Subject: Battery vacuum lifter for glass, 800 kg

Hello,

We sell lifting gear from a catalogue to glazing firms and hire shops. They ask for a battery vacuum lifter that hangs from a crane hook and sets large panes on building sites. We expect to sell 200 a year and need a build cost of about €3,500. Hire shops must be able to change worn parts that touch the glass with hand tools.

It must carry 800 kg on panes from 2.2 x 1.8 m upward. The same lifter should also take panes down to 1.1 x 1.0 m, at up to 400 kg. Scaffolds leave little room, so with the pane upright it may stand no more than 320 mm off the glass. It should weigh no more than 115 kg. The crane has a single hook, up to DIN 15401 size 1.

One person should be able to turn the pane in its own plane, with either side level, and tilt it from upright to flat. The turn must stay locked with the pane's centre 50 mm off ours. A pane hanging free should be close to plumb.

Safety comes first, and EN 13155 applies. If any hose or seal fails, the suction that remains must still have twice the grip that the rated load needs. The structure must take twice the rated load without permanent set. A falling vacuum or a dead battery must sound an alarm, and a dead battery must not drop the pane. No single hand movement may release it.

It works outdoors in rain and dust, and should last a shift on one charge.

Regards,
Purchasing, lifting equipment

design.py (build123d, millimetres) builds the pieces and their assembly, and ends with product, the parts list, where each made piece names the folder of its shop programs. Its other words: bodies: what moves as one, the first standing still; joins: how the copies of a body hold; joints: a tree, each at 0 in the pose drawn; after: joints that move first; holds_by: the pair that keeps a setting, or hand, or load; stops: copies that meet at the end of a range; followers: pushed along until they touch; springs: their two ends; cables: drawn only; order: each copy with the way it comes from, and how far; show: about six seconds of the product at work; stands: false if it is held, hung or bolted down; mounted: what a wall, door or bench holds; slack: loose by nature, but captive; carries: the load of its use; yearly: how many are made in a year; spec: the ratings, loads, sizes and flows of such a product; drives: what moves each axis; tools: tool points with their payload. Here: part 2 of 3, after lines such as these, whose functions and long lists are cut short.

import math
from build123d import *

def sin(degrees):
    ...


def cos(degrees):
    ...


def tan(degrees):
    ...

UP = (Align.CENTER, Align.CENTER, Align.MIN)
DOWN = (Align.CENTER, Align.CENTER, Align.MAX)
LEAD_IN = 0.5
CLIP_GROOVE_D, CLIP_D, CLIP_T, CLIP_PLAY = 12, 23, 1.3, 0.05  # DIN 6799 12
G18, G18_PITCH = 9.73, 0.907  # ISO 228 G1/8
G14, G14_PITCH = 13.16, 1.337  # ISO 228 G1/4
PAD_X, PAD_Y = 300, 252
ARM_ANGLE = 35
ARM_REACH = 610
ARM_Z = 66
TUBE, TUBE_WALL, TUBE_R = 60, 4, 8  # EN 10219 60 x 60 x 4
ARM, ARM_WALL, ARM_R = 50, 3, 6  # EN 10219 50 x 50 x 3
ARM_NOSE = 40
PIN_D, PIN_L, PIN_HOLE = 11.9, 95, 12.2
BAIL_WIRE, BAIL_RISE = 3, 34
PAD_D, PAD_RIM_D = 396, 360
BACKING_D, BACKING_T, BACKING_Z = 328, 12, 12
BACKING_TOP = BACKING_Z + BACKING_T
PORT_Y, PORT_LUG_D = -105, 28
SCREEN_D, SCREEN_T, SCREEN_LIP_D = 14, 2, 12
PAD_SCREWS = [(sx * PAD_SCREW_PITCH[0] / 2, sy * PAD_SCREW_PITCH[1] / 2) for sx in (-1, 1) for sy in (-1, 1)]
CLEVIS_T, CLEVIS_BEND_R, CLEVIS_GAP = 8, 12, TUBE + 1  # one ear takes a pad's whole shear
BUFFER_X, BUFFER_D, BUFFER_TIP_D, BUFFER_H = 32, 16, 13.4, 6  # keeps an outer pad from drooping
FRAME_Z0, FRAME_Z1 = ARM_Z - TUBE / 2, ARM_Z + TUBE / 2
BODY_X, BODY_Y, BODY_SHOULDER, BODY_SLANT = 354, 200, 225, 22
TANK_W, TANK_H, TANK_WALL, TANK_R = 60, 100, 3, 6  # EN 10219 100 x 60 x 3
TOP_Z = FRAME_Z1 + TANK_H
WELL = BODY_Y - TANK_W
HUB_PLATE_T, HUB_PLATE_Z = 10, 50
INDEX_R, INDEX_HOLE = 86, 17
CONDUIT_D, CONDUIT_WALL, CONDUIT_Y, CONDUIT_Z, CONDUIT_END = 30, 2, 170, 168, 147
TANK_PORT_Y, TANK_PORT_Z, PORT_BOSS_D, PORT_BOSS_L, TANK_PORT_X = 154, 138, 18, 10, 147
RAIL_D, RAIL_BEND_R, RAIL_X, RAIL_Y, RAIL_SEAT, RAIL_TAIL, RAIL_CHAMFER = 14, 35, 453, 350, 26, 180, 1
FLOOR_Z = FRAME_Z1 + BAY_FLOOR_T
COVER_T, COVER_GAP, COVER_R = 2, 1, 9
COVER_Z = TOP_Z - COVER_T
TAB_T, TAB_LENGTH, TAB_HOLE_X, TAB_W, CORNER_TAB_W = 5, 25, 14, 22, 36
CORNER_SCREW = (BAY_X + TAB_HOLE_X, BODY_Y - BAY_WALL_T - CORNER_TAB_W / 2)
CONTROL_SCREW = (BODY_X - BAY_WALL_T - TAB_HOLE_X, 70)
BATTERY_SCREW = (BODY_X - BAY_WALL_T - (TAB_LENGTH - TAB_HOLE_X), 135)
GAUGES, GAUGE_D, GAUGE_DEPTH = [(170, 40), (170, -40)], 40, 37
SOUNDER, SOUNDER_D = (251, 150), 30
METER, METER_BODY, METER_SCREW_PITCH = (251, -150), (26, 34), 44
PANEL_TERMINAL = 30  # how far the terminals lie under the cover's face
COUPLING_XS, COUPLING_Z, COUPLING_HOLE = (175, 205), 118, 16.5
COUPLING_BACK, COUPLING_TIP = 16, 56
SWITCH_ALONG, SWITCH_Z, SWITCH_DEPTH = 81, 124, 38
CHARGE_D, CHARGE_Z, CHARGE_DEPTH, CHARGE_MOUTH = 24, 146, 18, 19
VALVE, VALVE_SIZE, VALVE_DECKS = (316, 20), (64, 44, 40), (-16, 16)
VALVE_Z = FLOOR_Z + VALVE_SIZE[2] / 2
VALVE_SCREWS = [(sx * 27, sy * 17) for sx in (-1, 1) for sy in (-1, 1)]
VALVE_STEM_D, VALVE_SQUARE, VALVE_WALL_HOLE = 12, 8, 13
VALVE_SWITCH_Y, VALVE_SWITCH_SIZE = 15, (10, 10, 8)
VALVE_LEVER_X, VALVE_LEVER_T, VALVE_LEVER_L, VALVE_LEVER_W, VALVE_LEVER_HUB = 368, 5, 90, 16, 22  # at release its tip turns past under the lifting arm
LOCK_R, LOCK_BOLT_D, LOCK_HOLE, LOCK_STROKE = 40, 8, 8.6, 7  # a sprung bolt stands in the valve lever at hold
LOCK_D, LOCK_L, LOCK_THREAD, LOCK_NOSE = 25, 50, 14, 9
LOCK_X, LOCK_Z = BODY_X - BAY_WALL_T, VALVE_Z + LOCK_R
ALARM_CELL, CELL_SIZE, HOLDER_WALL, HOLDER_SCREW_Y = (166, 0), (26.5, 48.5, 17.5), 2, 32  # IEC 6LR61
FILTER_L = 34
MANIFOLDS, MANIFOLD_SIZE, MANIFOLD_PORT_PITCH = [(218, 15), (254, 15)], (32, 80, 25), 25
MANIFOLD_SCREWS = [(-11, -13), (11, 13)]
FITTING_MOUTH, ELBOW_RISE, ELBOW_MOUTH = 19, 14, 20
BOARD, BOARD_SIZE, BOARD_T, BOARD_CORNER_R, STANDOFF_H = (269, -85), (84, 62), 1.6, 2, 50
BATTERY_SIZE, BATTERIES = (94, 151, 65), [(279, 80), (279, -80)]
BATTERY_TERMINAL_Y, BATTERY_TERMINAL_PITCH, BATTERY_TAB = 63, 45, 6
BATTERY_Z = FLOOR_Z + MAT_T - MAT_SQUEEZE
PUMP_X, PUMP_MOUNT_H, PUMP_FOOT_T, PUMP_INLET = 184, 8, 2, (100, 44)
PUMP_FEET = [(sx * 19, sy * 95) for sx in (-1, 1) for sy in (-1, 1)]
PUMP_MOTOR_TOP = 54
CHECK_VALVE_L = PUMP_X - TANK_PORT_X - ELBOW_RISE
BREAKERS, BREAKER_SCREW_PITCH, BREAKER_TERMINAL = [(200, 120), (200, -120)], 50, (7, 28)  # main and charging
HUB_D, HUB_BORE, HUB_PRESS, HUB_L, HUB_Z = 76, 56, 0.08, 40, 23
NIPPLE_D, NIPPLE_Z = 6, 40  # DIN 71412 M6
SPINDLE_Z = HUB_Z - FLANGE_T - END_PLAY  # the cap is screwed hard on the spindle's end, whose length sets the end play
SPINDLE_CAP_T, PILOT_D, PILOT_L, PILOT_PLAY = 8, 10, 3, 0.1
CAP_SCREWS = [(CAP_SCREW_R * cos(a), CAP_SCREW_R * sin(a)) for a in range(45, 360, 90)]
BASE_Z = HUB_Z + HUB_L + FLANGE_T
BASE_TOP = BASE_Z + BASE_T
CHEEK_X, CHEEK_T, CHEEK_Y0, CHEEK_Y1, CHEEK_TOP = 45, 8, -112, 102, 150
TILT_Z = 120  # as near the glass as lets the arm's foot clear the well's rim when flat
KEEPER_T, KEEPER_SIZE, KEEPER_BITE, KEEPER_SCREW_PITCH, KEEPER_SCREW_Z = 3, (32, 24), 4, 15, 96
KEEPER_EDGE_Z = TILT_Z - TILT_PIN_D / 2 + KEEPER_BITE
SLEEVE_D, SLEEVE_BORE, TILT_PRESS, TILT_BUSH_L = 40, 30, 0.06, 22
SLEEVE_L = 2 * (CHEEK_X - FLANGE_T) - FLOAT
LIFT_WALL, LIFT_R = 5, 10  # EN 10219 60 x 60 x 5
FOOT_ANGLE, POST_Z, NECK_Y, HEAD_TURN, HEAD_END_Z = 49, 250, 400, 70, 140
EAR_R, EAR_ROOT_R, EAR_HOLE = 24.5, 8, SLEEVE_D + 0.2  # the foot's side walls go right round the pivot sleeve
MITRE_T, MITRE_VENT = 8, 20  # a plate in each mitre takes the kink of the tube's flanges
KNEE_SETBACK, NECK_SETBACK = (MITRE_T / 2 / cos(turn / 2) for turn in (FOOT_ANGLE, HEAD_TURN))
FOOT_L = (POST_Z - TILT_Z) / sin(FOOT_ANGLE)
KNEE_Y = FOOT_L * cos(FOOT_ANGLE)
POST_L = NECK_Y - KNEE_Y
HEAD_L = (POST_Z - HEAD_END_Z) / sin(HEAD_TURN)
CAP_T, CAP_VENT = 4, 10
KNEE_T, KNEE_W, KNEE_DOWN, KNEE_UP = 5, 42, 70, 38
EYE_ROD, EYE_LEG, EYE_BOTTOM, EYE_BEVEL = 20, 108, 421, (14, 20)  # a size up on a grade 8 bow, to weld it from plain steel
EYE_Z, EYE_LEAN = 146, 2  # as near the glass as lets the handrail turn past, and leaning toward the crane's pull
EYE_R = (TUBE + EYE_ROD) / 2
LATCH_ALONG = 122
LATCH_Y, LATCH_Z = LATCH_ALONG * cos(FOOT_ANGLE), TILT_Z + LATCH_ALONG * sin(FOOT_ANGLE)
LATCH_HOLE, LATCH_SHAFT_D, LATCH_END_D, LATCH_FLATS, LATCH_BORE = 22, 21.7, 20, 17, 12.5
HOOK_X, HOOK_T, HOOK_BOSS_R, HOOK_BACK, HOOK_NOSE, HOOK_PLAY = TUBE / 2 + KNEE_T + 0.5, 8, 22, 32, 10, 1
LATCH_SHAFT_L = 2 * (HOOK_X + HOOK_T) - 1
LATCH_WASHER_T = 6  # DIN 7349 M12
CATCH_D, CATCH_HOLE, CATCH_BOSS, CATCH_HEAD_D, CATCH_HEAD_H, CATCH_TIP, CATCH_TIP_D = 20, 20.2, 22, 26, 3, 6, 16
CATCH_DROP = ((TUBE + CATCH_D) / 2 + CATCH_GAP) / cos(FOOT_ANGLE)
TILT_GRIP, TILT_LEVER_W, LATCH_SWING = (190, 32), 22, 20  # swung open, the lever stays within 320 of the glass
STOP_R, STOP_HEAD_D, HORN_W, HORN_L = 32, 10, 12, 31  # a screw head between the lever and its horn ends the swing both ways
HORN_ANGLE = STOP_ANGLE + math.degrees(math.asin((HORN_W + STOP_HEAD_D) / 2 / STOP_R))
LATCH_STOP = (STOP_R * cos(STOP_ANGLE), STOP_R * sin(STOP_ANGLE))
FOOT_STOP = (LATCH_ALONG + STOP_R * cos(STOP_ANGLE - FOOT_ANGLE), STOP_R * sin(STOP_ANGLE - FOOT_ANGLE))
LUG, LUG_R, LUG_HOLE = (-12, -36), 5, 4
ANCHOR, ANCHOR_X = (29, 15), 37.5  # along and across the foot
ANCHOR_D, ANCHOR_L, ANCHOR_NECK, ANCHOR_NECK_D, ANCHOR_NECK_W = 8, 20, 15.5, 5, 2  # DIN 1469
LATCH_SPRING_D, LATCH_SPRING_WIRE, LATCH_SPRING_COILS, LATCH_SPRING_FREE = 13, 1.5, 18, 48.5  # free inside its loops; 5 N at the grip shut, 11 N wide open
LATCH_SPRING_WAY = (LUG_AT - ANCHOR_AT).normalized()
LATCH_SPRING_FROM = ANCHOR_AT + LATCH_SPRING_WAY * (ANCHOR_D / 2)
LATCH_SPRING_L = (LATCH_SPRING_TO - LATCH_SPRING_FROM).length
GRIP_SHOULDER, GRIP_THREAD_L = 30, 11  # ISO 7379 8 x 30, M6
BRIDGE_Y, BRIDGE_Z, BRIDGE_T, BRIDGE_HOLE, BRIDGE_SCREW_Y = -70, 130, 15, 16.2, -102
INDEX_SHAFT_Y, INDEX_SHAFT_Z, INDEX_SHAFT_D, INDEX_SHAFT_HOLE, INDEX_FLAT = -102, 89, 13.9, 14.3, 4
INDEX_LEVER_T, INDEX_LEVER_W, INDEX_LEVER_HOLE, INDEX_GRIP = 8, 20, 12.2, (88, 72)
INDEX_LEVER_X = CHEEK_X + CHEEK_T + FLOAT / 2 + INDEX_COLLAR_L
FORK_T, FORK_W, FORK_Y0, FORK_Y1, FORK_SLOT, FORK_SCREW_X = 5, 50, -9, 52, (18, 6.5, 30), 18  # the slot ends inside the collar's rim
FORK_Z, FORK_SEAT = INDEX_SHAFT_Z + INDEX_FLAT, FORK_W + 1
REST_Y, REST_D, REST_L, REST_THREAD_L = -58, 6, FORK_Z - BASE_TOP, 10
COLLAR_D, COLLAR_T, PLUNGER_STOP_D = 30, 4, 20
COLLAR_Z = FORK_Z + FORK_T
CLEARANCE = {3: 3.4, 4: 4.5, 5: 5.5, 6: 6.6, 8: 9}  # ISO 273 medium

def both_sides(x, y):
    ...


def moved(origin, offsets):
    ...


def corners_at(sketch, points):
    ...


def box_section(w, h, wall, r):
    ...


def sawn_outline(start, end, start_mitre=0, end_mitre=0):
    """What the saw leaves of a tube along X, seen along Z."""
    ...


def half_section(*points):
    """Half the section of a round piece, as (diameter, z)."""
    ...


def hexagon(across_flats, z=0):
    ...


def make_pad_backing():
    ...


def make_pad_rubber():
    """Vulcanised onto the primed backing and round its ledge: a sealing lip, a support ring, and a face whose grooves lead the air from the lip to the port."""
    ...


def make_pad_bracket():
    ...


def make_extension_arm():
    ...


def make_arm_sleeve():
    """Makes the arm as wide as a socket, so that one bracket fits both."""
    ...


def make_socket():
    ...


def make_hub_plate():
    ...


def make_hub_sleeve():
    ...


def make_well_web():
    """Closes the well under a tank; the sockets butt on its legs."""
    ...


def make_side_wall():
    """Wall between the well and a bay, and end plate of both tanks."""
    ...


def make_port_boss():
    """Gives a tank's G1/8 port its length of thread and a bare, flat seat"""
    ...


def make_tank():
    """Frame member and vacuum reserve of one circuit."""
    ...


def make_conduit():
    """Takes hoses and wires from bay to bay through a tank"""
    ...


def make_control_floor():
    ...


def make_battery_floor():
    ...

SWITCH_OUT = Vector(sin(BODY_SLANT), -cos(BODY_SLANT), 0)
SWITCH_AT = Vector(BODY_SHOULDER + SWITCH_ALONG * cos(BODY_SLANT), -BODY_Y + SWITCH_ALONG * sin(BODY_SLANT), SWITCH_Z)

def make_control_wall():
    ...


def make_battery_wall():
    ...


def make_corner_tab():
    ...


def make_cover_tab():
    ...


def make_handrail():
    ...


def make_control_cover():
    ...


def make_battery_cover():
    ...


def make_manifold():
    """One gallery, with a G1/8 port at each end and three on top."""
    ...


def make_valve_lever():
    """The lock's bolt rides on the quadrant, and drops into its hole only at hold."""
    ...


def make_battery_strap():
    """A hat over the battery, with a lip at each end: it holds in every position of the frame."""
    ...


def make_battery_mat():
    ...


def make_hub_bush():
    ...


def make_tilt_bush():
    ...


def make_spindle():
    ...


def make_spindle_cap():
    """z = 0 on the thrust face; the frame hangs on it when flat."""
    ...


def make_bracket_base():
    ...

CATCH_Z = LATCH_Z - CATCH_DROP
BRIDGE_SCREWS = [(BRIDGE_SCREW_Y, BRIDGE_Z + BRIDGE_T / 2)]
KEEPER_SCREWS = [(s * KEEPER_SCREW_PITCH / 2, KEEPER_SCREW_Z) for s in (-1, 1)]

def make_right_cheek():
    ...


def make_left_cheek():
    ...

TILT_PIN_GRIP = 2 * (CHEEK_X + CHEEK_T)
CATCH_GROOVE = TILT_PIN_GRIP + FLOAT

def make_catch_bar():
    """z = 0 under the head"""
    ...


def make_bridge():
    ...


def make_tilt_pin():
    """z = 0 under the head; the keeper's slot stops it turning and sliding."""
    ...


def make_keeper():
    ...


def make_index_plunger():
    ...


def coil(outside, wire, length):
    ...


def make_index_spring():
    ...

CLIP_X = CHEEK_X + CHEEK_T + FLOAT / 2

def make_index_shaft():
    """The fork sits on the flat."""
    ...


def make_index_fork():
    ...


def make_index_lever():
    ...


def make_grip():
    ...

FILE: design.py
# ======================================================================== lifting arm and tilt latch

def make_arm_foot():
    root = EAR_R + EAR_ROOT_R
    with BuildPart() as foot:
        extrude(box_section(TUBE, TUBE, LIFT_WALL, LIFT_R), FOOT_L + TUBE, both=True)
        with BuildSketch():
            add(sawn_outline(0, FOOT_L - KNEE_SETBACK, 0, FOOT_ANGLE / 2))
            Circle(EAR_R)
            with Locations(*both_sides(0, root)):
                Circle(EAR_ROOT_R, mode=Mode.SUBTRACT)
        extrude(amount=TUBE, both=True, mode=Mode.INTERSECT)
        Hole(EAR_HOLE / 2)
        with Locations((LATCH_ALONG, 0)):
            Hole(LATCH_HOLE / 2)
        with Locations((*ANCHOR, TUBE / 2)):
            Hole(ANCHOR_D / 2, 2 * LIFT_WALL)
        with Locations((*FOOT_STOP, TUBE / 2)):
            Hole(6 / 2, 2 * LIFT_WALL)
    return foot.part


def make_arm_post():
    with BuildPart() as post:
        extrude(box_section(TUBE, TUBE, LIFT_WALL, LIFT_R), POST_L + TUBE, both=True)
        extrude(sawn_outline(KNEE_SETBACK, POST_L - NECK_SETBACK, -FOOT_ANGLE / 2, HEAD_TURN / 2), TUBE, both=True, mode=Mode.INTERSECT)
    return post.part


def make_arm_head():
    with BuildPart() as head:
        extrude(box_section(TUBE, TUBE, LIFT_WALL, LIFT_R), HEAD_L + TUBE, both=True)
        extrude(sawn_outline(NECK_SETBACK, HEAD_L, -HEAD_TURN / 2, 90 - HEAD_TURN), TUBE, both=True, mode=Mode.INTERSECT)
    return head.part


def mitre_plate(turn):
    """Flush with the two tubes that are butt-welded to it; the vent lets the plating bath through."""
    with BuildPart() as plate:
        with BuildSketch():
            RectangleRounded(TUBE, TUBE / cos(turn / 2), LIFT_R)
        extrude(amount=MITRE_T)
        Hole(MITRE_VENT / 2)
    return plate.part


def make_knee_mitre_plate():
    return mitre_plate(FOOT_ANGLE)


def make_neck_mitre_plate():
    return mitre_plate(HEAD_TURN)


def make_head_cap():
    with BuildPart() as cap:
        with BuildSketch():
            RectangleRounded(TUBE - LIFT_WALL, TUBE / sin(HEAD_TURN) - LIFT_WALL, LIFT_R - LIFT_WALL / 2)
        extrude(amount=CAP_T)
        Hole(CAP_VENT / 2)
    return cap.part


KNEE_HOLE = ((LATCH_ALONG - FOOT_L) * cos(FOOT_ANGLE), (LATCH_ALONG - FOOT_L) * sin(FOOT_ANGLE))
KNEE_STOPS = moved(KNEE_HOLE, [LATCH_STOP])


def knee_plate():
    """Thickens the wall that the latch shaft turns in. The mitre's beads are dressed under it, and it is faced after welding, for the hooks' side play."""
    half, slip = KNEE_W / 2, KNEE_W / 2 * tan(FOOT_ANGLE / 2)
    low = (-KNEE_DOWN * cos(FOOT_ANGLE), -KNEE_DOWN * sin(FOOT_ANGLE))
    across = (half * sin(FOOT_ANGLE), -half * cos(FOOT_ANGLE))
    with BuildPart() as plate:
        with BuildSketch() as outline:
            Polygon((low[0] + across[0], low[1] + across[1]), (slip, -half), (KNEE_UP, -half), (KNEE_UP, half), (-slip, half),
                    (low[0] - across[0], low[1] - across[1]), align=None)
            fillet(outline.vertices(), 14)
        extrude(amount=KNEE_T)
        with Locations(KNEE_HOLE):
            Hole(LATCH_HOLE / 2)
    return plate.part


def make_left_knee_plate():
    return knee_plate()


def make_right_knee_plate():
    with BuildPart() as plate:
        add(knee_plate())
        with Locations(*KNEE_STOPS):
            Hole(6 / 2)
    return plate.part


def make_pivot_sleeve():
    with BuildPart() as sleeve:
        Cylinder(SLEEVE_D / 2, SLEEVE_L, align=UP)
        Hole(SLEEVE_BORE / 2)
        chamfer(sleeve.edges().filter_by(GeomType.CIRCLE), LEAD_IN)
    return sleeve.part


def make_lifting_eye():
    """Opening 60 x 87 for a crane hook up to DIN 15401 size 1; y = 0 at the ends of the legs."""
    outside = EYE_R + EYE_ROD / 2
    with BuildPart() as eye:
        with BuildLine() as path:
            Line((-EYE_R, 0), (-EYE_R, EYE_LEG))
            ThreePointArc((-EYE_R, EYE_LEG), (0, EYE_LEG + EYE_R), (EYE_R, EYE_LEG))
            Line((EYE_R, EYE_LEG), (EYE_R, 0))
        with BuildSketch(Plane.XZ), Locations((-EYE_R, 0)):
            Circle(EYE_ROD / 2)
        sweep(path=path.wire())
        with BuildSketch():
            Polygon((outside - 1.5 * EYE_BEVEL[0], -EYE_BEVEL[1] / 2), (outside + EYE_BEVEL[0] / 2, -EYE_BEVEL[1] / 2),
                    (outside + EYE_BEVEL[0] / 2, 1.5 * EYE_BEVEL[1]), align=None)
            mirror(about=Plane.YZ)
        extrude(amount=EYE_ROD, both=True, mode=Mode.SUBTRACT)
    return eye.part


def make_latch_shaft():
    """Carries both hooks on flats; an M12 bolt through it, at 40 Nm, clamps them to its shoulders."""
    end = LATCH_SHAFT_L / 2
    with BuildPart() as shaft:
        half = [(LATCH_SHAFT_D, HOOK_X), (LATCH_END_D, HOOK_X), (LATCH_END_D, end - LEAD_IN), (LATCH_END_D - 2 * LEAD_IN, end), (LATCH_BORE, end)]
        revolve(half_section(*half, *[(d, -z) for d, z in reversed(half)]), Axis.Z)
        with Locations(*[(0, sy * (LATCH_FLATS + TUBE_WALL) / 2, sz * (HOOK_X + HOOK_T / 2)) for sy in (-1, 1) for sz in (-1, 1)]):
            Box(LATCH_SHAFT_D, TUBE_WALL, HOOK_T, mode=Mode.SUBTRACT)
    return shaft.part


def hook_outline():
    """Catches under the bar; the ramp below its nose lifts it as the frame comes upright"""
    throat, seat = CATCH_D / 2 + HOOK_PLAY, -CATCH_DROP - CATCH_D / 2
    brow = seat + CATCH_D + 6
    with BuildSketch() as outline:
        Polygon((-HOOK_BOSS_R, HOOK_BOSS_R), (-HOOK_BOSS_R, -HOOK_BOSS_R), (throat, brow), (throat, seat), (-HOOK_NOSE, seat),
                (-HOOK_NOSE, seat - 4), (16, seat - 26), (HOOK_BACK, seat - 4), (HOOK_BACK, brow), (HOOK_BOSS_R, HOOK_BOSS_R), align=None)
        fillet([v for v in outline.vertices() if v.Y > -HOOK_BOSS_R - 1], HOOK_BOSS_R - 2)
        fillet(corners_at(outline, [(throat, brow), (throat, seat), (16, seat - 26), (HOOK_BACK, seat - 4)]), 8)
        fillet(corners_at(outline, [(-HOOK_NOSE, seat), (-HOOK_NOSE, seat - 4)]), 1.5)
    return outline.sketch


def hook_eye():
    with BuildSketch() as eye:
        Circle(LATCH_END_D / 2 + 0.1)
        Rectangle(2 * LATCH_END_D, LATCH_FLATS + 0.2, mode=Mode.INTERSECT)
    return eye.sketch


def make_latch_hook():
    with BuildPart() as hook:
        extrude(hook_outline(), HOOK_T)
        extrude(hook_eye(), HOOK_T, mode=Mode.SUBTRACT)
    return hook.part


def make_tilt_lever():
    with BuildPart() as lever:
        with BuildSketch():
            add(hook_outline())
            SlotCenterPoint(Vector(TILT_GRIP) / 2, TILT_GRIP, TILT_LEVER_W)
            SlotCenterPoint(Vector(LUG) / 2, LUG, 2 * LUG_R)
            horn = Vector(HORN_L * cos(HORN_ANGLE), HORN_L * sin(HORN_ANGLE))
            SlotCenterPoint(horn / 2, horn, HORN_W)
        extrude(amount=HOOK_T)
        extrude(hook_eye(), HOOK_T, mode=Mode.SUBTRACT)
        with Locations(LUG):
            Hole(LUG_HOLE / 2)
        with Locations(TILT_GRIP):
            Hole(6 / 2)
    return lever.part


def make_latch_spring():
    return coil(LATCH_SPRING_D, LATCH_SPRING_WIRE, LATCH_SPRING_L)


# ======================================================================== bought: fasteners

def socket_screw(d, length, head, key):
    """head: its outline as (diameter, z), from the shank upward."""
    top = head[-1][1]
    with BuildPart() as screw:
        revolve(half_section((0, -length), (0.8 * d, -length), (d, 0.1 * d - length), *head, (0, top)), Axis.Z)
        extrude(hexagon(key, top), -0.45 * d, mode=Mode.SUBTRACT)
    return screw.part


def cap_screw(d, length):
    head, key = {3: (5.5, 2.5), 4: (7, 3), 5: (8.5, 4), 6: (10, 5), 8: (13, 6)}[d]
    return socket_screw(d, length, [(d, 0), (head, 0), (head, 0.9 * d), (head - 0.2 * d, d)], key)


def button_screw(d, length):
    head, h = 1.9 * d, 0.55 * d
    return socket_screw(d, length, [(d, 0), (head, 0), (head, 0.15 * h), (0.88 * head, 0.45 * h), (0.68 * head, 0.78 * h), (0.42 * head, h)], 0.6 * d)


def countersunk_screw(d, length):
    return socket_screw(d, length, [(d, -0.62 * d), (2.24 * d, 0)], {6: 4, 8: 5}[d])


def make_grip_screw():
    """z = 0 at the shoulder that seats on the lever."""
    return socket_screw(6, GRIP_THREAD_L, [(6, 0), (7.97, 0), (7.97, GRIP_SHOULDER), (13, GRIP_SHOULDER), (13, GRIP_SHOULDER + 5), (12, GRIP_SHOULDER + 5.5)], 4)


def hex_bolt(d, length, across_flats, head):
    with BuildPart() as bolt:
        extrude(hexagon(across_flats), head)
        Cylinder(d / 2, length, align=DOWN)
    return bolt.part


def nut(d, across_flats, height, insert=0):
    with BuildPart() as body:
        extrude(hexagon(across_flats), height)
        if insert:
            with Locations((0, 0, height)):
                Cone(0.47 * across_flats, 0.4 * across_flats, insert, align=UP)
        Hole(d / 2)
    return body.part


def ring(bore, outside, height):
    with BuildPart() as body:
        Cylinder(outside / 2, height, align=UP)
        Hole(bore / 2)
    return body.part


def make_rest_pin():
    with BuildPart() as pin:
        extrude(hexagon(10), REST_L)
        Cylinder(REST_D / 2, REST_THREAD_L, align=DOWN)
        with Locations((0, 0, REST_L)):
            Hole(REST_D / 2, REST_THREAD_L)
    return pin.part


def make_grease_nipple():
    with BuildPart() as nipple:
        revolve(half_section((0, -5.5), (NIPPLE_D, -5.5), (NIPPLE_D, 3), (4.5, 5), (4.5, 6.5), (6.5, 7.5), (6.5, 8.5), (4, 10.5), (0, 10.5)), Axis.Z)
        extrude(hexagon(7), 3)
    return nipple.part


def make_clip():
    with BuildPart() as clip:
        Cylinder(CLIP_D / 2, CLIP_T, align=UP)
        Hole(CLIP_GROOVE_D / 2)
        Box(CLIP_D, 0.85 * CLIP_GROOVE_D, 3 * CLIP_T, align=(Align.MIN, Align.CENTER, Align.CENTER), mode=Mode.SUBTRACT)
    return clip.part


def make_spring_anchor():
    low, high = ANCHOR_NECK - ANCHOR_NECK_W / 2, ANCHOR_NECK + ANCHOR_NECK_W / 2
    with BuildPart() as pin:
        revolve(half_section((0, 0), (ANCHOR_D - 1, 0), (ANCHOR_D, 1), (ANCHOR_D, low), (ANCHOR_NECK_D, low), (ANCHOR_NECK_D, high),
                             (ANCHOR_D, high), (ANCHOR_D, ANCHOR_L), (0, ANCHOR_L)), Axis.Z)
    return pin.part


BAIL_Y = CLEVIS_GAP / 2 + CLEVIS_T + 0.25 + BAIL_WIRE / 2


def make_lock_pin():
    """Along Y, head at +Y, with the bail's eye under the head."""
    under = BAIL_Y + BAIL_WIRE / 2
    tip = under - PIN_L
    with BuildPart() as pin:
        with BuildSketch():
            Polygon((0, tip), (PIN_D / 2 - 2, tip), (PIN_D / 2, tip + 4), (PIN_D / 2, under), (9, under), (9, under + 3), (7, under + 5), (0, under + 5), align=None)
        revolve(axis=Axis.Y)
    return pin.part


def make_pin_bail():
    eye = (PIN_D + BAIL_WIRE) / 2
    with BuildPart() as bail:
        with BuildLine() as path:
            FilletPolyline((0, -BAIL_Y, eye), (0, -BAIL_Y, BAIL_RISE), (0, BAIL_Y, BAIL_RISE), (0, BAIL_Y, eye), radius=6)
        with BuildSketch(Plane.XY.offset(eye)), Locations((0, -BAIL_Y)):
            Circle(BAIL_WIRE / 2 - 0.1)
        sweep(path=path.wire())
        with Locations(Plane.XZ.offset(BAIL_Y), Plane.XZ.offset(-BAIL_Y)):
            Torus(eye, BAIL_WIRE / 2)
    return bail.part


def make_arm_plug():
    inside = ARM - 2 * ARM_WALL
    with BuildPart() as plug:
        with BuildSketch():
            RectangleRounded(ARM, ARM, ARM_R)
        extrude(amount=4)
        chamfer(plug.edges().group_by(Axis.Z)[-1], 1.5)
        extrude(Rot(0, 90, 0) * box_section(inside, inside, 2, ARM_R - ARM_WALL), 16, dir=(0, 0, -1))
    return plug.part


def make_pad_buffer():
    with BuildPart() as buffer:
        Cone(BUFFER_TIP_D / 2, BUFFER_D / 2, BUFFER_H, align=DOWN)
    return buffer.part


def make_conduit_bush():
    bore = CONDUIT_D - 2 * CONDUIT_WALL
    with BuildPart() as bush:
        revolve(half_section((bore - 2, -10), (bore, -10), (bore, 0), (CONDUIT_D, 0), (CONDUIT_D, 1.5), (bore, 1.5), (bore - 2, 0.5)), Axis.Z)
    return bush.part


def make_standoff():
    with BuildPart() as post:
        extrude(hexagon(5.5), STANDOFF_H)
        Cylinder(3 / 2, 6, align=DOWN)
        with Locations((0, 0, STANDOFF_H)):
            Hole(3 / 2, 8)
    return post.part


def make_pump_mount():
    with BuildPart() as mount:
        Cylinder(15 / 2, PUMP_MOUNT_H, align=UP)
        with Locations((0, 0, -6)):
            Cylinder(4 / 2, 6 + PUMP_MOUNT_H + 10, align=UP)
    return mount.part


# ======================================================================== bought: vacuum parts
# Each seats on z = 0, with its thread pointing to -z.

STUD_L = 6


def push_in_collet(mouth, start):
    return half_section((0, start), (13, start), (13, mouth - 3), (10, mouth - 3), (10, mouth - 1.5), (13, mouth - 1.5), (13, mouth), (0, mouth))


def fitting(straight, branch, bore=5):
    """G1/8 push-in fitting; straight: where its straight mouth lies, branch: whether it has one toward +x, of that bore."""
    with BuildPart() as body:
        if branch:
            revolve(Plane.YZ.shift_origin((0, 0, ELBOW_RISE)) * push_in_collet(ELBOW_MOUTH, 0), Axis((0, 0, ELBOW_RISE), (1, 0, 0)))
            Cylinder(7, ELBOW_RISE + 7, align=UP)
        if straight:
            revolve(push_in_collet(straight, 0), Axis.Z)
        extrude(hexagon(15), 5)
        Cylinder(G18 / 2, STUD_L, align=DOWN)
        with Locations((0, 0, -STUD_L)):
            Cylinder(3, STUD_L + (straight or ELBOW_RISE + 4), align=UP, mode=Mode.SUBTRACT)
        if branch:
            with Locations(Plane.YZ.shift_origin((0, 0, ELBOW_RISE))):
                Cylinder(bore / 2, ELBOW_MOUTH, align=UP, mode=Mode.SUBTRACT)
    return body.part


def barb(tip):
    """Hose tail with its crimped sleeve, for 10 mm hose."""
    return half_section((0, 0), (10, 0), (10, tip - 15), (13, tip - 15), (13, tip - 1), (11, tip), (0, tip))


PAD_STUD_L, PAD_TAIL_TIP, PAD_ELBOW_RISE, PAD_ELBOW_TIP = 10, 26, 15, 28


def make_pad_tail():
    with BuildPart() as tail:
        revolve(barb(PAD_TAIL_TIP), Axis.Z)
        extrude(hexagon(17), 7)
        Cylinder(G14 / 2, PAD_STUD_L, align=DOWN)
        Hole(3)
    return tail.part


def make_pad_elbow():
    arm = Plane.YZ.shift_origin((0, 0, PAD_ELBOW_RISE))
    with BuildPart() as elbow:
        revolve(arm * barb(PAD_ELBOW_TIP), Axis(arm.origin, arm.z_dir))
        revolve(half_section((0, -PAD_STUD_L), (G14, -PAD_STUD_L), (G14, 0), (15, 0), (15, 21), (11, 23), (0, 23)), Axis.Z)
        extrude(hexagon(17), 6)
        with Locations((0, 0, -PAD_STUD_L)):
            Cylinder(3.5, PAD_STUD_L + PAD_ELBOW_RISE + 4, align=UP, mode=Mode.SUBTRACT)
        with Locations(arm):
            Cylinder(3, PAD_ELBOW_TIP, align=UP, mode=Mode.SUBTRACT)
    return elbow.part


def make_pad_screen():
    with BuildPart() as screen:
        Cylinder(SCREEN_D / 2 + 0.2, SCREEN_T, align=UP)
        with GridLocations(2, 2, 3, 3):
            Hole(0.5)
    return screen.part


def make_coupling():
    with BuildPart() as body:
        revolve(half_section((G18, -COUPLING_BACK), (16, -COUPLING_BACK), (16, 0), (17, 0), (17, 14), (20, 14), (20, 19), (19, 20), (19, 27),
                             (20, 28), (20, 32), (10, 32), (10, 18), (0, 18), (0, 8 - COUPLING_BACK), (G18, 8 - COUPLING_BACK)), Axis.Z)
        extrude(hexagon(21), 6)
        Hole(3)
    return body.part


def make_coupling_plug():
    with BuildPart() as plug:
        revolve(Pos(0, 0, 18) * barb(COUPLING_TIP - 18), Axis.Z)
        extrude(hexagon(14, 33), 6)
        Hole(3)
    return plug.part


def make_check_valve():
    with BuildPart() as valve:
        extrude(hexagon(14), CHECK_VALVE_L)
        Cylinder(G18 / 2, STUD_L, align=DOWN)
        Hole(2.5)
        with Locations((0, 0, CHECK_VALVE_L)):
            Hole(G18 / 2, 8)
    return valve.part


def make_filter():
    """T-shaped body with a screw-on bowl toward +x; its stud is a swivel union, tightened by the hexagon while the body stands still."""
    bowl = Plane.YZ.shift_origin((0, 0, FILTER_L / 2))
    with BuildPart() as body:
        revolve(bowl * half_section((0, 0), (18, 0), (18, 32), (14, 36), (0, 36)), Axis(bowl.origin, bowl.z_dir))
        extrude(bowl * hexagon(22, 12), 14)
        with Locations(bowl):
            Box(22, 22, 20)
        Cylinder(7, FILTER_L, align=UP)
        extrude(hexagon(17), 6)
        Cylinder(G18 / 2, STUD_L, align=DOWN)
        Hole(3)
        with Locations((0, 0, FILTER_L)):
            Hole(G18 / 2, 8)
    return body.part


SENSOR_TERMINAL = (12, 46)  # out toward +x, and up


def make_vacuum_sensor():
    with BuildPart() as sensor:
        revolve(half_section((0, -STUD_L), (G18, -STUD_L), (G18, 8), (21, 8), (21, 38), (17, 40), (0, 40)), Axis.Z)
        extrude(hexagon(17), 8)
        with Locations((0, 0, SENSOR_TERMINAL[1])):
            Box(2 * SENSOR_TERMINAL[0], 12, 12)
    return sensor.part


def make_silencer():
    """A sintered disc in a hexagon body keeps dirt out of an open exhaust."""
    with BuildPart() as silencer:
        revolve(half_section((0, -STUD_L), (G18, -STUD_L), (G18, 0), (11, 0), (11, 5), (7, 6), (0, 6)), Axis.Z)
        extrude(hexagon(13), 4)
        with GridLocations(2.5, 2.5, 3, 3):
            Hole(0.75)
    return silencer.part


VALVE_PORTS = [Plane(at, z_dir=out) for x in VALVE_DECKS for at, out in (
    ((x, -VALVE_SIZE[1] / 2, VALVE_SIZE[2] / 2), (0, -1, 0)), ((x, VALVE_SIZE[1] / 2, VALVE_SIZE[2] / 2), (0, 1, 0)), ((x, 0, VALVE_SIZE[2]), (0, 0, 1)))]


def make_valve_body():
    """Two decks on one stem: tank port toward -y, pad port toward +y, exhausts and position switch on top. No position shuts the pads in."""
    with BuildPart() as body:
        Box(*VALVE_SIZE, align=UP)
        chamfer(body.edges().filter_by(Axis.Z), 1.5)
        with Locations((0, VALVE_SWITCH_Y, VALVE_SIZE[2])):
            Box(*VALVE_SWITCH_SIZE, align=UP)
        with Locations(*VALVE_SCREWS):
            Hole(CLEARANCE[4] / 2)
        with Locations(*VALVE_PORTS):
            Cylinder(G18 / 2, 8, align=DOWN, mode=Mode.SUBTRACT)
        with Locations(Plane((VALVE_SIZE[0] / 2, 0, VALVE_SIZE[2] / 2), z_dir=(1, 0, 0))):
            Cylinder(VALVE_STEM_D / 2 + 0.03, VALVE_SIZE[0] - 4, align=DOWN, mode=Mode.SUBTRACT)
    return body.part


def make_valve_stem():
    """z = 0 at the lever's seat."""
    with BuildPart() as stem:
        Cylinder(VALVE_STEM_D / 2, VALVE_LEVER_X - VALVE[0] + VALVE_SIZE[0] / 2 - 4, align=DOWN)
        Box(VALVE_SQUARE, VALVE_SQUARE, VALVE_LEVER_T - 0.3, align=UP)
        with Locations((0, 0, VALVE_LEVER_T)):
            Hole(5 / 2, 12)
    return stem.part


def make_pump():
    """A motor between two crankcases, each with a diaphragm head on four screws."""
    inlet_y, inlet_z = PUMP_INLET
    with BuildPart() as pump:
        with BuildSketch():
            RectangleRounded(54, 208, 7)
            with Locations(*PUMP_FEET):
                Circle(CLEARANCE[4] / 2, mode=Mode.SUBTRACT)
        extrude(amount=PUMP_FOOT_T)
        with Locations(Plane.XZ), Locations((0, PUMP_MOTOR_TOP - 25)):
            Cylinder(25, 72)
        with Locations(*both_sides(0, 60)):
            Box(48, 50, 50, align=UP)
            with Locations((0, 0, 50)):
                Box(54, 54, 14, align=UP)
                Cylinder(22, 18, align=UP)
                with GridLocations(44, 44, 2, 2):
                    Cylinder(3.5, 17, align=UP)
        with Locations(Plane.XZ), Locations((0, inlet_z)):
            Cylinder(5.5, 2 * inlet_y)
    return pump.part


# ======================================================================== bought: electrics and panel
# Panel parts seat on z = 0, with their bodies below.

def make_battery():
    """It lies on its side, with both tabs toward -x."""
    with BuildPart() as battery:
        Box(*BATTERY_SIZE, align=UP)
        fillet(battery.edges().filter_by(Axis.X), 3)
        with Locations(*[(-BATTERY_SIZE[0] / 2, BATTERY_TERMINAL_Y, (BATTERY_SIZE[2] + s * BATTERY_TERMINAL_PITCH) / 2) for s in (-1, 1)]):
            Box(2 * BATTERY_TAB, 6.3, 3)
    return battery.part


def make_alarm_battery():
    with BuildPart() as cell:
        Box(*CELL_SIZE, align=UP)
        fillet(cell.edges().filter_by(Axis.Y), 2)
    return cell.part


def make_cell_holder():
    """A tray with sprung sides and the snap contacts in one end; its leads leave toward +x."""
    w, length, h = CELL_SIZE
    with BuildPart() as holder:
        with BuildSketch():
            RectangleRounded(w + 2 * HOLDER_WALL, 2 * HOLDER_SCREW_Y + 10, 4)
        extrude(amount=HOLDER_WALL)
        Box(w + 2 * HOLDER_WALL, length + 2 * HOLDER_WALL, h, align=UP)
        with Locations((0, 0, HOLDER_WALL)):
            Box(w, length, h, align=UP, mode=Mode.SUBTRACT)
        with Locations(*both_sides(0, HOLDER_SCREW_Y)):
            Hole(CLEARANCE[3] / 2)
    return holder.part


def make_lock_solenoid():
    """It seats on the inside of the wall, with its threaded nose toward +z."""
    with BuildPart() as body:
        revolve(half_section((0, -LOCK_L), (LOCK_D - 2, -LOCK_L), (LOCK_D, 1 - LOCK_L), (LOCK_D, 0), (LOCK_THREAD, 0), (LOCK_THREAD, LOCK_NOSE),
                             (LOCK_BOLT_D + 0.1, LOCK_NOSE), (LOCK_BOLT_D + 0.1, -LOCK_L / 2 - LOCK_STROKE), (0, -LOCK_L / 2 - LOCK_STROKE)), Axis.Z)
    return body.part


def make_lock_bolt():
    tip = VALVE_LEVER_X + VALVE_LEVER_T - LOCK_X
    with BuildPart() as bolt:
        revolve(half_section((0, -LOCK_L / 2), (LOCK_BOLT_D, -LOCK_L / 2), (LOCK_BOLT_D, tip - LEAD_IN), (LOCK_BOLT_D - 2 * LEAD_IN, tip), (0, tip)), Axis.Z)
    return bolt.part


def make_breaker():
    with BuildPart() as breaker:
        with BuildSketch():
            SlotCenterToCenter(BREAKER_SCREW_PITCH, 12)
            with GridLocations(BREAKER_SCREW_PITCH, 0, 2, 1):
                Circle(CLEARANCE[4] / 2, mode=Mode.SUBTRACT)
        extrude(amount=2)
        Box(36, 20, 20, align=UP)
        Cylinder(3, 24, align=UP)
        with GridLocations(2 * BREAKER_TERMINAL[0], 0, 2, 1):
            Box(3, 8, BREAKER_TERMINAL[1], align=UP)
    return breaker.part


def make_gauge_case():
    with BuildPart() as case:
        revolve(half_section((G18, -GAUGE_DEPTH), (15, -GAUGE_DEPTH), (15, -24), (GAUGE_D, -24), (GAUGE_D, 0), (43, 0), (43, 3), (40, 5),
                             (33, 5), (33, 0), (0, 0), (0, 8 - GAUGE_DEPTH), (G18, 8 - GAUGE_DEPTH)), Axis.Z)
    return case.part


def make_gauge_dial():
    with BuildPart() as dial:
        Cylinder(33 / 2, 2, align=UP)
        Hole(1)
        with Locations((0, 0, 2)), PolarLocations(13.5, 11, -45, 270, endpoint=True):
            Box(4, 0.7, 0.6, mode=Mode.SUBTRACT)
    return dial.part


def make_gauge_needle():
    with BuildPart() as needle:
        with BuildSketch(Plane.XY.offset(2)):
            Circle(3)
            Polygon((-5, -1), (12, -0.3), (12, 0.3), (-5, 1), align=None, rotation=-45)
        extrude(amount=1)
        Cylinder(1, 2, align=UP)
    return needle.part


def panel_unit(d, depth, face):
    """A round unit on a threaded barrel; face: its outline over the panel, as (diameter, z)."""
    with BuildPart() as unit:
        revolve(half_section((0, -depth), (d - 3, -depth), (d - 3, -14), (d, -14), (d, 0), *face), Axis.Z)
    return unit.part


def make_lamp():
    return panel_unit(22, PANEL_TERMINAL + 6, [(33, 0), (33, 3), (28, 4), (28, 8), (24, 11), (14, 13), (0, 13.5)])


def make_button():
    return panel_unit(22, PANEL_TERMINAL + 6, [(33, 0), (33, 7), (31, 9), (26, 9), (26, 6), (25, 6), (25, 11), (23, 12), (0, 12)])


def make_sounder():
    with BuildPart() as sounder:
        add(panel_unit(SOUNDER_D, PANEL_TERMINAL + 4, [(39, 0), (39, 6), (36, 8), (0, 8)]))
        with Locations((0, 0, 8)), PolarLocations(6.5, 3, 180):
            Hole(2.5, 5)
    return sounder.part


def make_meter():
    with BuildPart() as meter:
        with BuildSketch() as bezel:
            Polygon((18, -17), (18, 17), (0, 29), (-18, 17), (-18, -17), (0, -29), align=None)
            fillet(bezel.vertices(), 4)
        extrude(amount=4)
        Box(*METER_BODY, PANEL_TERMINAL + 5, align=DOWN)
        with Locations(*both_sides(0, METER_SCREW_PITCH / 2)):
            Hole(CLEARANCE[3] / 2)
        with Locations((0, 0, 4)):
            Box(18, 28, 2, mode=Mode.SUBTRACT)
            with GridLocations(0, 2.6, 1, 10):
                Box(6, 1.6, 1.6, align=DOWN)
    return meter.part


def make_switch_body():
    return panel_unit(22, SWITCH_DEPTH, [(31, 0), (31, 6), (8.1, 6), (8.1, -8), (0, -8)])


def make_switch_knob():
    with BuildPart() as knob:
        revolve(half_section((0, -8), (8, -8), (8, 6), (27, 6), (24, 22), (22, 23), (0, 23)), Axis.Z)
        with Locations(*[(0, s * 14, 12) for s in (-1, 1)]):
            Box(30, 20, 12, align=UP, mode=Mode.SUBTRACT)
    return knob.part


def make_charge_socket():
    with BuildPart() as socket:
        add(panel_unit(CHARGE_D, CHARGE_DEPTH, [(42, 0), (42, 2), (40, 3), (CHARGE_MOUTH, 3), (CHARGE_MOUTH, -3), (0, -3)]))
        with Locations((0, 0, -3)), PolarLocations(4, 3):
            Hole(1.2, 9)
    return socket.part


def make_charge_cap():
    with BuildPart() as cap:
        revolve(half_section((0, -2), (CHARGE_MOUTH, -2), (CHARGE_MOUTH, 3), (28, 3), (27, 4.5), (0, 4.5)), Axis.Z)
    return cap.part


# ======================================================================== places

HUB_HEIGHT = round(PAD_Y + ARM_REACH * sin(ARM_ANGLE) + PAD_D / 2, 2)
HANG = Pos(0, 0, HUB_HEIGHT) * Rot(90, 0, 0)
BAYS = [Rot(0, 0, 0), Rot(0, 0, 180)]
LEFT = BAYS[1]


def facing(at, out, x=None):
    """Origin at `at`, z along `out`, x along `x`."""
    return Location(Plane(at, x_dir=x, z_dir=out))


def side(x, y=0, z=0, turn=0):
    """For pieces drawn in the lifter's Y and Z, thickness along X."""
    return facing((x, y, z), (1, 0, 0), (0, 1, 0)) * Rot(0, 0, turn)


def panel(at, turn=0):
    return Pos(*at, TOP_Z) * Rot(0, 0, turn)


BEHIND = Pos(0, 0, -COVER_T) * Rot(180, 0, 0)  # a nut behind a 2 mm panel

# Corners run upper right, upper left, lower left, lower right; pads 1 to 4 are the inner ones.
QUADRANTS = [(1, 1, ARM_ANGLE), (-1, 1, 180 - ARM_ANGLE), (-1, -1, 180 + ARM_ANGLE), (1, -1, -ARM_ANGLE)]
CORNERS = [Pos(sx * PAD_X, sy * PAD_Y, 0) * Rot(0, 0, angle) for sx, sy, angle in QUADRANTS]
SOCKETS = [c * Pos(0, 0, ARM_Z) * Rot(180 * (sx != sy), 0, 0) for c, (sx, sy, _) in zip(CORNERS, QUADRANTS)]
PADS = [c * Rot(0, 0, 180 * (sx == sy)) for c, (sx, sy, _) in zip(CORNERS, QUADRANTS)] + [c * Pos(ARM_REACH, 0, 0) for c in CORNERS]
PAD_PORT = Pos(0, PORT_Y, BACKING_TOP)
PAD_ELBOWS = [p * PAD_PORT * Rot(0, 0, 180 - (25 if sx == sy else -12)) for p, (sx, sy, _) in zip(PADS[4:], QUADRANTS)]
COUPLINGS = [facing((sx * x, sy * BODY_Y, COUPLING_Z), (0, sy, 0), (0, 0, 1)) for sx, sy, _ in QUADRANTS for x in COUPLING_XS]
COUPLING_BACKS = [c * Pos(0, 0, -COUPLING_BACK) * Rot(180, 0, 0) for c in COUPLINGS]
TEES, COUPLING_ELBOWS = COUPLING_BACKS[:2] + COUPLING_BACKS[6:], COUPLING_BACKS[2:6]

# The red circuit has the upper tank, the outer valve deck, the inner manifold and the lower gauge.
VALVE_PLACE = Pos(*VALVE, FLOOR_Z)
DECK_XS = [VALVE[0] + x for x in reversed(VALVE_DECKS)]
TANK_OUTLETS = [facing((TANK_PORT_X, s * TANK_PORT_Y, TANK_PORT_Z), (1, 0, 0)) for s in (1, -1)]
VALVE_INLETS = [facing((x, VALVE[1] - VALVE_SIZE[1] / 2, VALVE_Z), (0, -1, 0)) for x in DECK_XS]
FILTERS = [facing((x, VALVE[1] + VALVE_SIZE[1] / 2, VALVE_Z), (0, 1, 0), (0, 0, 1)) for x in DECK_XS]
FILTER_OUTLETS = [f * Pos(0, 0, FILTER_L) for f in FILTERS]

EXHAUSTS = [Pos(x, VALVE[1], FLOOR_Z + VALVE_SIZE[2]) for x in DECK_XS]
LEVER_LOCK = side(LOCK_X, VALVE[1], LOCK_Z)
HOLDER_PLACE = Pos(*ALARM_CELL, FLOOR_Z)
MANIFOLD_TOP = FLOOR_Z + MANIFOLD_SIZE[2]
MANIFOLD_ENDS = [facing((x, y + s * MANIFOLD_SIZE[1] / 2, FLOOR_Z + MANIFOLD_SIZE[2] / 2), (0, s, 0)) for x, y in MANIFOLDS for s in (1, -1)]
FEED_ELBOWS = [Pos(x, y + MANIFOLD_PORT_PITCH, MANIFOLD_TOP) * Rot(0, 0, 90) for x, y in MANIFOLDS]
SENSE_ELBOWS = [Pos(x, y - MANIFOLD_PORT_PITCH, MANIFOLD_TOP) * Rot(0, 0, -90) for x, y in MANIFOLDS]
VACUUM_SENSORS = [Pos(x, y, MANIFOLD_TOP) * Rot(0, 0, -90) for x, y in MANIFOLDS]
GAUGE_ELBOWS = [panel(at, 90) * Pos(0, 0, -GAUGE_DEPTH) * Rot(180, 0, 0) for at in GAUGES]
CHECK_VALVES = [facing((-TANK_PORT_X, s * TANK_PORT_Y, TANK_PORT_Z), (-1, 0, 0), (0, -s, 0)) for s in (1, -1)]
CHECK_ELBOWS = [c * Pos(0, 0, CHECK_VALVE_L) for c in CHECK_VALVES]
STRAIGHTS = TANK_OUTLETS + VALVE_INLETS + FILTER_OUTLETS + MANIFOLD_ENDS
ELBOWS = COUPLING_ELBOWS + CHECK_ELBOWS + FEED_ELBOWS
MAIN_SWITCH = facing(SWITCH_AT, SWITCH_OUT, (cos(BODY_SLANT), sin(BODY_SLANT), 0))
CHARGE_SOCKET = facing((-BODY_X, 0, CHARGE_Z), (-1, 0, 0), (0, 1, 0))
BATTERY_PLACES = [LEFT * Pos(x, y, BATTERY_Z + BATTERY_SIZE[2] * (y > 0)) * Rot(180 * (y > 0), 0, 0) for x, y in BATTERIES]
COVER_SCREWS = [(bay, at) for bay, end in zip(BAYS, (CONTROL_SCREW, BATTERY_SCREW)) for at in both_sides(*CORNER_SCREW) + both_sides(*end)]
FOOT_PLACE = side(0, 0, TILT_Z, FOOT_ANGLE)
MITRES = [Pos(0, y, POST_Z) * Rot(slope - 90, 0, 0) * Pos(0, 0, -MITRE_T / 2) for y, slope in ((KNEE_Y, FOOT_ANGLE / 2), (NECK_Y, -HEAD_TURN / 2))]
TILT_GRIP_PLACE = side(HOOK_X + HOOK_T, LATCH_Y + TILT_GRIP[0], LATCH_Z + TILT_GRIP[1])
INDEX_GRIP_PLACE = facing((-INDEX_LEVER_X - INDEX_LEVER_T, INDEX_SHAFT_Y + INDEX_GRIP[0], INDEX_SHAFT_Z + INDEX_GRIP[1]), (-1, 0, 0))
LATCH_ENDS = [facing((s * (HOOK_X + HOOK_T), LATCH_Y, LATCH_Z), (s, 0, 0), (0, 1, 0)) for s in (1, -1)]

if __name__ == "__main__":
    grip, grip_nut, tilt_bush, hub_bush = make_grip(), nut(6, 10, 3), make_tilt_bush(), make_hub_bush()
    socket, web, side_wall, tank, conduit = make_socket(), make_well_web(), make_side_wall(), make_tank(), make_conduit()
    corner_tab, cover_tab, conduit_bush, port_boss = make_corner_tab(), make_cover_tab(), make_conduit_bush(), make_port_boss()
    arm, arm_sleeve, arm_plug, lock_pin, bail = make_extension_arm(), make_arm_sleeve(), make_arm_plug(), make_lock_pin(), make_pin_bail()
    backing, rubber, pad_bracket, screen, buffer = make_pad_backing(), make_pad_rubber(), make_pad_bracket(), make_pad_screen(), make_pad_buffer()
    pad_tail, pad_elbow, coupling, coupling_plug = make_pad_tail(), make_pad_elbow(), make_coupling(), make_coupling_plug()
    straight, elbow, tee = fitting(FITTING_MOUTH, False), fitting(0, True), fitting(ELBOW_RISE + ELBOW_MOUTH, True)
    manifold, air_filter, check_valve = make_manifold(), make_filter(), make_check_valve()
    vacuum_sensor, silencer, standoff, pump_mount = make_vacuum_sensor(), make_silencer(), make_standoff(), make_pump_mount()
    gauge_elbow, breaker, spindle_screw, holder_screw = fitting(0, True, 2.5), make_breaker(), countersunk_screw(8, 25), button_screw(3, 6)
    battery, strap, mat, lamp = make_battery(), make_battery_strap(), make_battery_mat(), make_lamp()
    gauge_case, gauge_dial, gauge_needle = make_gauge_case(), make_gauge_dial(), make_gauge_needle()
    pad_screw, grip_screw, valve_screw, manifold_screw = cap_screw(8, 20), make_grip_screw(), cap_screw(4, 45), cap_screw(4, 30)
    m5_screw, m4_screw, board_screw, fork_screw = button_screw(5, 10), button_screw(4, 6), button_screw(3, 8), button_screw(5, 12)
    cover_screw, meter_screw, meter_nut, clip = button_screw(5, 8), button_screw(3, 10), nut(3, 5.5, 2.4, 1.6), make_clip()
    bridge_screw, pad_washer, latch_washer = countersunk_screw(6, 20), ring(8.4, 16, 1.6), ring(13, 30, LATCH_WASHER_T)
    coupling_nut, panel_nut, gauge_nut, pump_nut = nut(16, 21, 5), nut(22, 25, 5), ring(GAUGE_D, 47, 6), nut(4, 7, 3.2, 1.8)
    assembly = Compound(children=[
        HANG * FOOT_PLACE * make_arm_foot(),  # Arm foot-1
        HANG * side(0, KNEE_Y, POST_Z) * make_arm_post(),  # Arm post-1
        HANG * side(0, NECK_Y, POST_Z, -HEAD_TURN) * make_arm_head(),  # Arm head-1
        HANG * MITRES[0] * make_knee_mitre_plate(),  # Knee mitre plate-1
        HANG * MITRES[1] * make_neck_mitre_plate(),  # Neck mitre plate-1
        HANG * Pos(0, NECK_Y + HEAD_L * cos(HEAD_TURN), HEAD_END_Z - CAP_T) * make_head_cap(),  # Head cap-1
        HANG * Pos(0, EYE_BOTTOM, EYE_Z) * Rot(EYE_LEAN, 0, 0) * make_lifting_eye(),  # Lifting eye-1
        HANG * side(TUBE / 2, KNEE_Y, POST_Z) * make_right_knee_plate(),  # Right knee plate-1
        HANG * side(-TUBE / 2 - KNEE_T, KNEE_Y, POST_Z) * make_left_knee_plate(),  # Left knee plate-1
        HANG * side(TUBE / 2 + KNEE_T, LATCH_Y + LATCH_STOP[0], LATCH_Z + LATCH_STOP[1]) * cap_screw(6, 12),  # Latch stop-1
        HANG * side(-SLEEVE_L / 2, 0, TILT_Z) * make_pivot_sleeve(),  # Pivot sleeve-1
        *[HANG * facing((s * SLEEVE_L / 2, 0, TILT_Z), (-s, 0, 0)) * tilt_bush for s in (1, -1)],  # Tilt bush
        HANG * FOOT_PLACE * Pos(*ANCHOR, ANCHOR_X - ANCHOR_NECK) * make_spring_anchor(),  # Spring anchor-1
        HANG * facing(LATCH_SPRING_FROM, LATCH_SPRING_WAY) * make_latch_spring(),  # Latch spring-1

        HANG * side(0, LATCH_Y, LATCH_Z) * make_latch_shaft(),  # Latch shaft-1
        HANG * side(HOOK_X, LATCH_Y, LATCH_Z) * make_tilt_lever(),  # Tilt lever-1
        HANG * side(-HOOK_X - HOOK_T, LATCH_Y, LATCH_Z) * make_latch_hook(),  # Latch hook-1
        *[HANG * end * latch_washer for end in LATCH_ENDS],  # Latch washer
        HANG * LATCH_ENDS[1] * Pos(0, 0, LATCH_WASHER_T) * hex_bolt(12, 120, 18, 7.5),  # Latch bolt-1
        HANG * LATCH_ENDS[0] * Pos(0, 0, LATCH_WASHER_T) * nut(12, 18, 10.8, 3.6),  # Latch nut-1
        *[HANG * place * grip for place in (TILT_GRIP_PLACE, INDEX_GRIP_PLACE)],  # Grip
        *[HANG * place * grip_screw for place in (TILT_GRIP_PLACE, INDEX_GRIP_PLACE)],  # Grip screw
        *[HANG * place * Pos(0, 0, -GRIP_THREAD_L) * grip_nut for place in (TILT_GRIP_PLACE, INDEX_GRIP_PLACE)],  # Grip nut

        HANG * Pos(0, 0, BASE_Z) * make_bracket_base(),  # Bracket base-1
        HANG * side(CHEEK_X) * make_right_cheek(),  # Right cheek-1
        HANG * side(-CHEEK_X - CHEEK_T) * make_left_cheek(),  # Left cheek-1
        HANG * side(-TILT_PIN_GRIP / 2, LATCH_Y, CATCH_Z) * make_catch_bar(),  # Catch bar-1
        HANG * side(CATCH_GROOVE - TILT_PIN_GRIP / 2, LATCH_Y, CATCH_Z, 180) * clip,  # Catch clip-1
        HANG * Pos(0, 0, SPINDLE_Z) * make_spindle(),  # Spindle-1
        HANG * Pos(0, 0, SPINDLE_Z) * make_spindle_cap(),  # Spindle cap-1
        *[HANG * facing((*at, SPINDLE_Z - SPINDLE_CAP_T), (0, 0, -1)) * spindle_screw for at in CAP_SCREWS],  # Spindle screw
        HANG * side(-TILT_PIN_GRIP / 2, 0, TILT_Z) * make_tilt_pin(),  # Tilt pin-1
        HANG * side(CHEEK_X + CHEEK_T, 0, KEEPER_EDGE_Z) * make_keeper(),  # Keeper-1
        *[HANG * side(CHEEK_X + CHEEK_T + KEEPER_T, y, z) * m5_screw for y, z in KEEPER_SCREWS],  # Keeper screw
        HANG * Pos(0, 0, BRIDGE_Z) * make_bridge(),  # Bridge-1
        *[HANG * facing((s * (CHEEK_X + CHEEK_T), y, z), (s, 0, 0)) * bridge_screw for s in (1, -1) for y, z in BRIDGE_SCREWS],  # Bridge screw
        HANG * Pos(0, REST_Y, BASE_TOP) * make_rest_pin(),  # Rest pin-1
        HANG * Pos(0, -INDEX_R, HUB_PLATE_Z) * make_index_plunger(),  # Index plunger-1
        HANG * Pos(0, -INDEX_R, COLLAR_Z + COLLAR_T) * make_index_spring(),  # Index spring-1
        HANG * side(0, INDEX_SHAFT_Y, INDEX_SHAFT_Z) * make_index_shaft(),  # Index shaft-1
        HANG * side(-INDEX_LEVER_X - INDEX_LEVER_T, INDEX_SHAFT_Y, INDEX_SHAFT_Z) * make_index_lever(),  # Index lever-1
        HANG * Pos(0, INDEX_SHAFT_Y, FORK_Z) * make_index_fork(),  # Index fork-1
        *[HANG * Pos(s * FORK_SCREW_X, INDEX_SHAFT_Y, COLLAR_Z) * fork_screw for s in (1, -1)],  # Fork screw
        HANG * side(CLIP_X, INDEX_SHAFT_Y, INDEX_SHAFT_Z, -90) * clip,  # Shaft clip-1

        HANG * Pos(0, 0, HUB_PLATE_Z) * make_hub_plate(),  # Hub plate-1
        HANG * Pos(0, 0, HUB_Z) * make_hub_sleeve(),  # Hub sleeve-1
        *[HANG * facing((0, 0, z), (0, 0, s)) * hub_bush for z, s in ((HUB_Z + HUB_L, -1), (HUB_Z, 1))],  # Hub bush
        HANG * facing((0, HUB_D / 2, NIPPLE_Z), (0, 1, 0)) * make_grease_nipple(),  # Grease nipple-1
        *[HANG * bay * Pos(0, WELL, FRAME_Z0) * web for bay in BAYS],  # Well web
        *[HANG * bay * side(WELL, 0, FRAME_Z1) * side_wall for bay in BAYS],  # Side wall
        *[HANG * place * socket for place in SOCKETS],  # Socket
        *[HANG * bay * Pos(0, WELL + TANK_W / 2, FRAME_Z1 + TANK_H / 2) * tank for bay in BAYS],  # Tank
        *[HANG * bay * side(0, CONDUIT_Y, CONDUIT_Z) * conduit for bay in BAYS],  # Conduit
        *[HANG * port * Pos(0, 0, -PORT_BOSS_L) * port_boss for port in TANK_OUTLETS + CHECK_VALVES],  # Port boss
        *[HANG * bay * side(CONDUIT_END, s * CONDUIT_Y, CONDUIT_Z) * conduit_bush for bay in BAYS for s in (1, -1)],  # Conduit bush
        HANG * Pos(0, 0, FRAME_Z1) * make_control_floor(),  # Control floor-1
        HANG * LEFT * Pos(0, 0, FRAME_Z1) * make_battery_floor(),  # Battery floor-1
        HANG * Pos(0, 0, FRAME_Z1) * make_control_wall(),  # Control wall-1
        HANG * LEFT * Pos(0, 0, FRAME_Z1) * make_battery_wall(),  # Battery wall-1
        *[HANG * bay * Pos(*at, COVER_Z - TAB_T) * corner_tab for bay in BAYS for at in both_sides(*CORNER_SCREW)],  # Corner tab
        *[HANG * Pos(*at, COVER_Z - TAB_T) * Rot(0, 0, 180) * cover_tab for at in both_sides(*CONTROL_SCREW)],  # Cover tab
        *[HANG * LEFT * Pos(*at, COVER_Z - TAB_T) * cover_tab for at in both_sides(*BATTERY_SCREW)],  # Cover tab
        HANG * Pos(0, 0, FRAME_Z1 + RAIL_D / 2) * make_handrail(),  # Handrail-1
        HANG * Pos(0, 0, COVER_Z) * make_control_cover(),  # Control cover-1
        HANG * LEFT * Pos(0, 0, COVER_Z) * make_battery_cover(),  # Battery cover-1
        *[HANG * bay * panel(at) * cover_screw for bay, at in COVER_SCREWS],  # Cover screw

        *[HANG * c * Pos(0, 0, ARM_Z) * arm for c in CORNERS],  # Extension arm
        *[HANG * c * facing((ARM_REACH, -TUBE / 2, ARM_Z), (0, 1, 0)) * arm_sleeve for c in CORNERS],  # Arm sleeve
        *[HANG * c * side(ARM_REACH + ARM_NOSE, 0, ARM_Z) * arm_plug for c in CORNERS],  # Arm plug
        *[HANG * p * Pos(0, 0, ARM_Z) * lock_pin for p in PADS],  # Lock pin
        *[HANG * p * Pos(0, 0, ARM_Z) * bail for p in PADS],  # Pin bail
        *[HANG * p * Pos(0, 0, BACKING_Z) * backing for p in PADS],  # Pad backing
        *[HANG * p * rubber for p in PADS],  # Pad rubber
        *[HANG * p * Pos(0, 0, BACKING_TOP) * pad_bracket for p in PADS],  # Pad bracket
        *[HANG * p * facing((BUFFER_X, 0, BACKING_TOP + CLEVIS_T), (0, 0, -1)) * buffer for p in PADS[4:]],  # Pad buffer
        *[HANG * p * Pos(*at, BACKING_TOP + CLEVIS_T) * pad_washer for p in PADS for at in PAD_SCREWS],  # Pad washer
        *[HANG * p * Pos(*at, BACKING_TOP + CLEVIS_T + 1.6) * pad_screw for p in PADS for at in PAD_SCREWS],  # Pad screw
        *[HANG * p * Pos(0, PORT_Y, BACKING_Z - SCREEN_T) * screen for p in PADS],  # Pad screen
        *[HANG * p * PAD_PORT * pad_tail for p in PADS[:4]],  # Pad tail
        *[HANG * place * pad_elbow for place in PAD_ELBOWS],  # Pad elbow

        *[HANG * place * coupling for place in COUPLINGS],  # Coupling
        *[HANG * place * coupling_plug for place in COUPLINGS],  # Coupling plug
        *[HANG * place * BEHIND * coupling_nut for place in COUPLINGS],  # Coupling nut
        *[HANG * place * tee for place in TEES],  # Tee
        *[HANG * place * elbow for place in ELBOWS],  # Elbow
        *[HANG * place * gauge_elbow for place in SENSE_ELBOWS + GAUGE_ELBOWS],  # Gauge elbow
        *[HANG * place * straight for place in STRAIGHTS],  # Straight fitting
        *[HANG * Pos(*at, FLOOR_Z) * manifold for at in MANIFOLDS],  # Manifold
        *[HANG * Pos(*at, MANIFOLD_TOP) * manifold_screw for m in MANIFOLDS for at in moved(m, MANIFOLD_SCREWS)],  # Manifold screw
        *[HANG * place * vacuum_sensor for place in VACUUM_SENSORS],  # Vacuum sensor
        HANG * VALVE_PLACE * make_valve_body(),  # Valve body-1
        HANG * side(VALVE_LEVER_X, VALVE[1], VALVE_Z) * make_valve_stem(),  # Valve stem-1
        HANG * side(VALVE_LEVER_X, VALVE[1], VALVE_Z) * make_valve_lever(),  # Valve lever-1
        HANG * side(VALVE_LEVER_X + VALVE_LEVER_T, VALVE[1], VALVE_Z) * ring(5.3, 15, 1.2),  # Lever washer-1
        HANG * side(VALVE_LEVER_X + VALVE_LEVER_T + 1.2, VALVE[1], VALVE_Z) * m5_screw,  # Lever screw-1
        *[HANG * VALVE_PLACE * Pos(*at, VALVE_SIZE[2]) * valve_screw for at in VALVE_SCREWS],  # Valve screw
        *[HANG * place * air_filter for place in FILTERS],  # Filter
        *[HANG * place * silencer for place in EXHAUSTS],  # Silencer
        HANG * LEVER_LOCK * make_lock_solenoid(),  # Lock solenoid-1
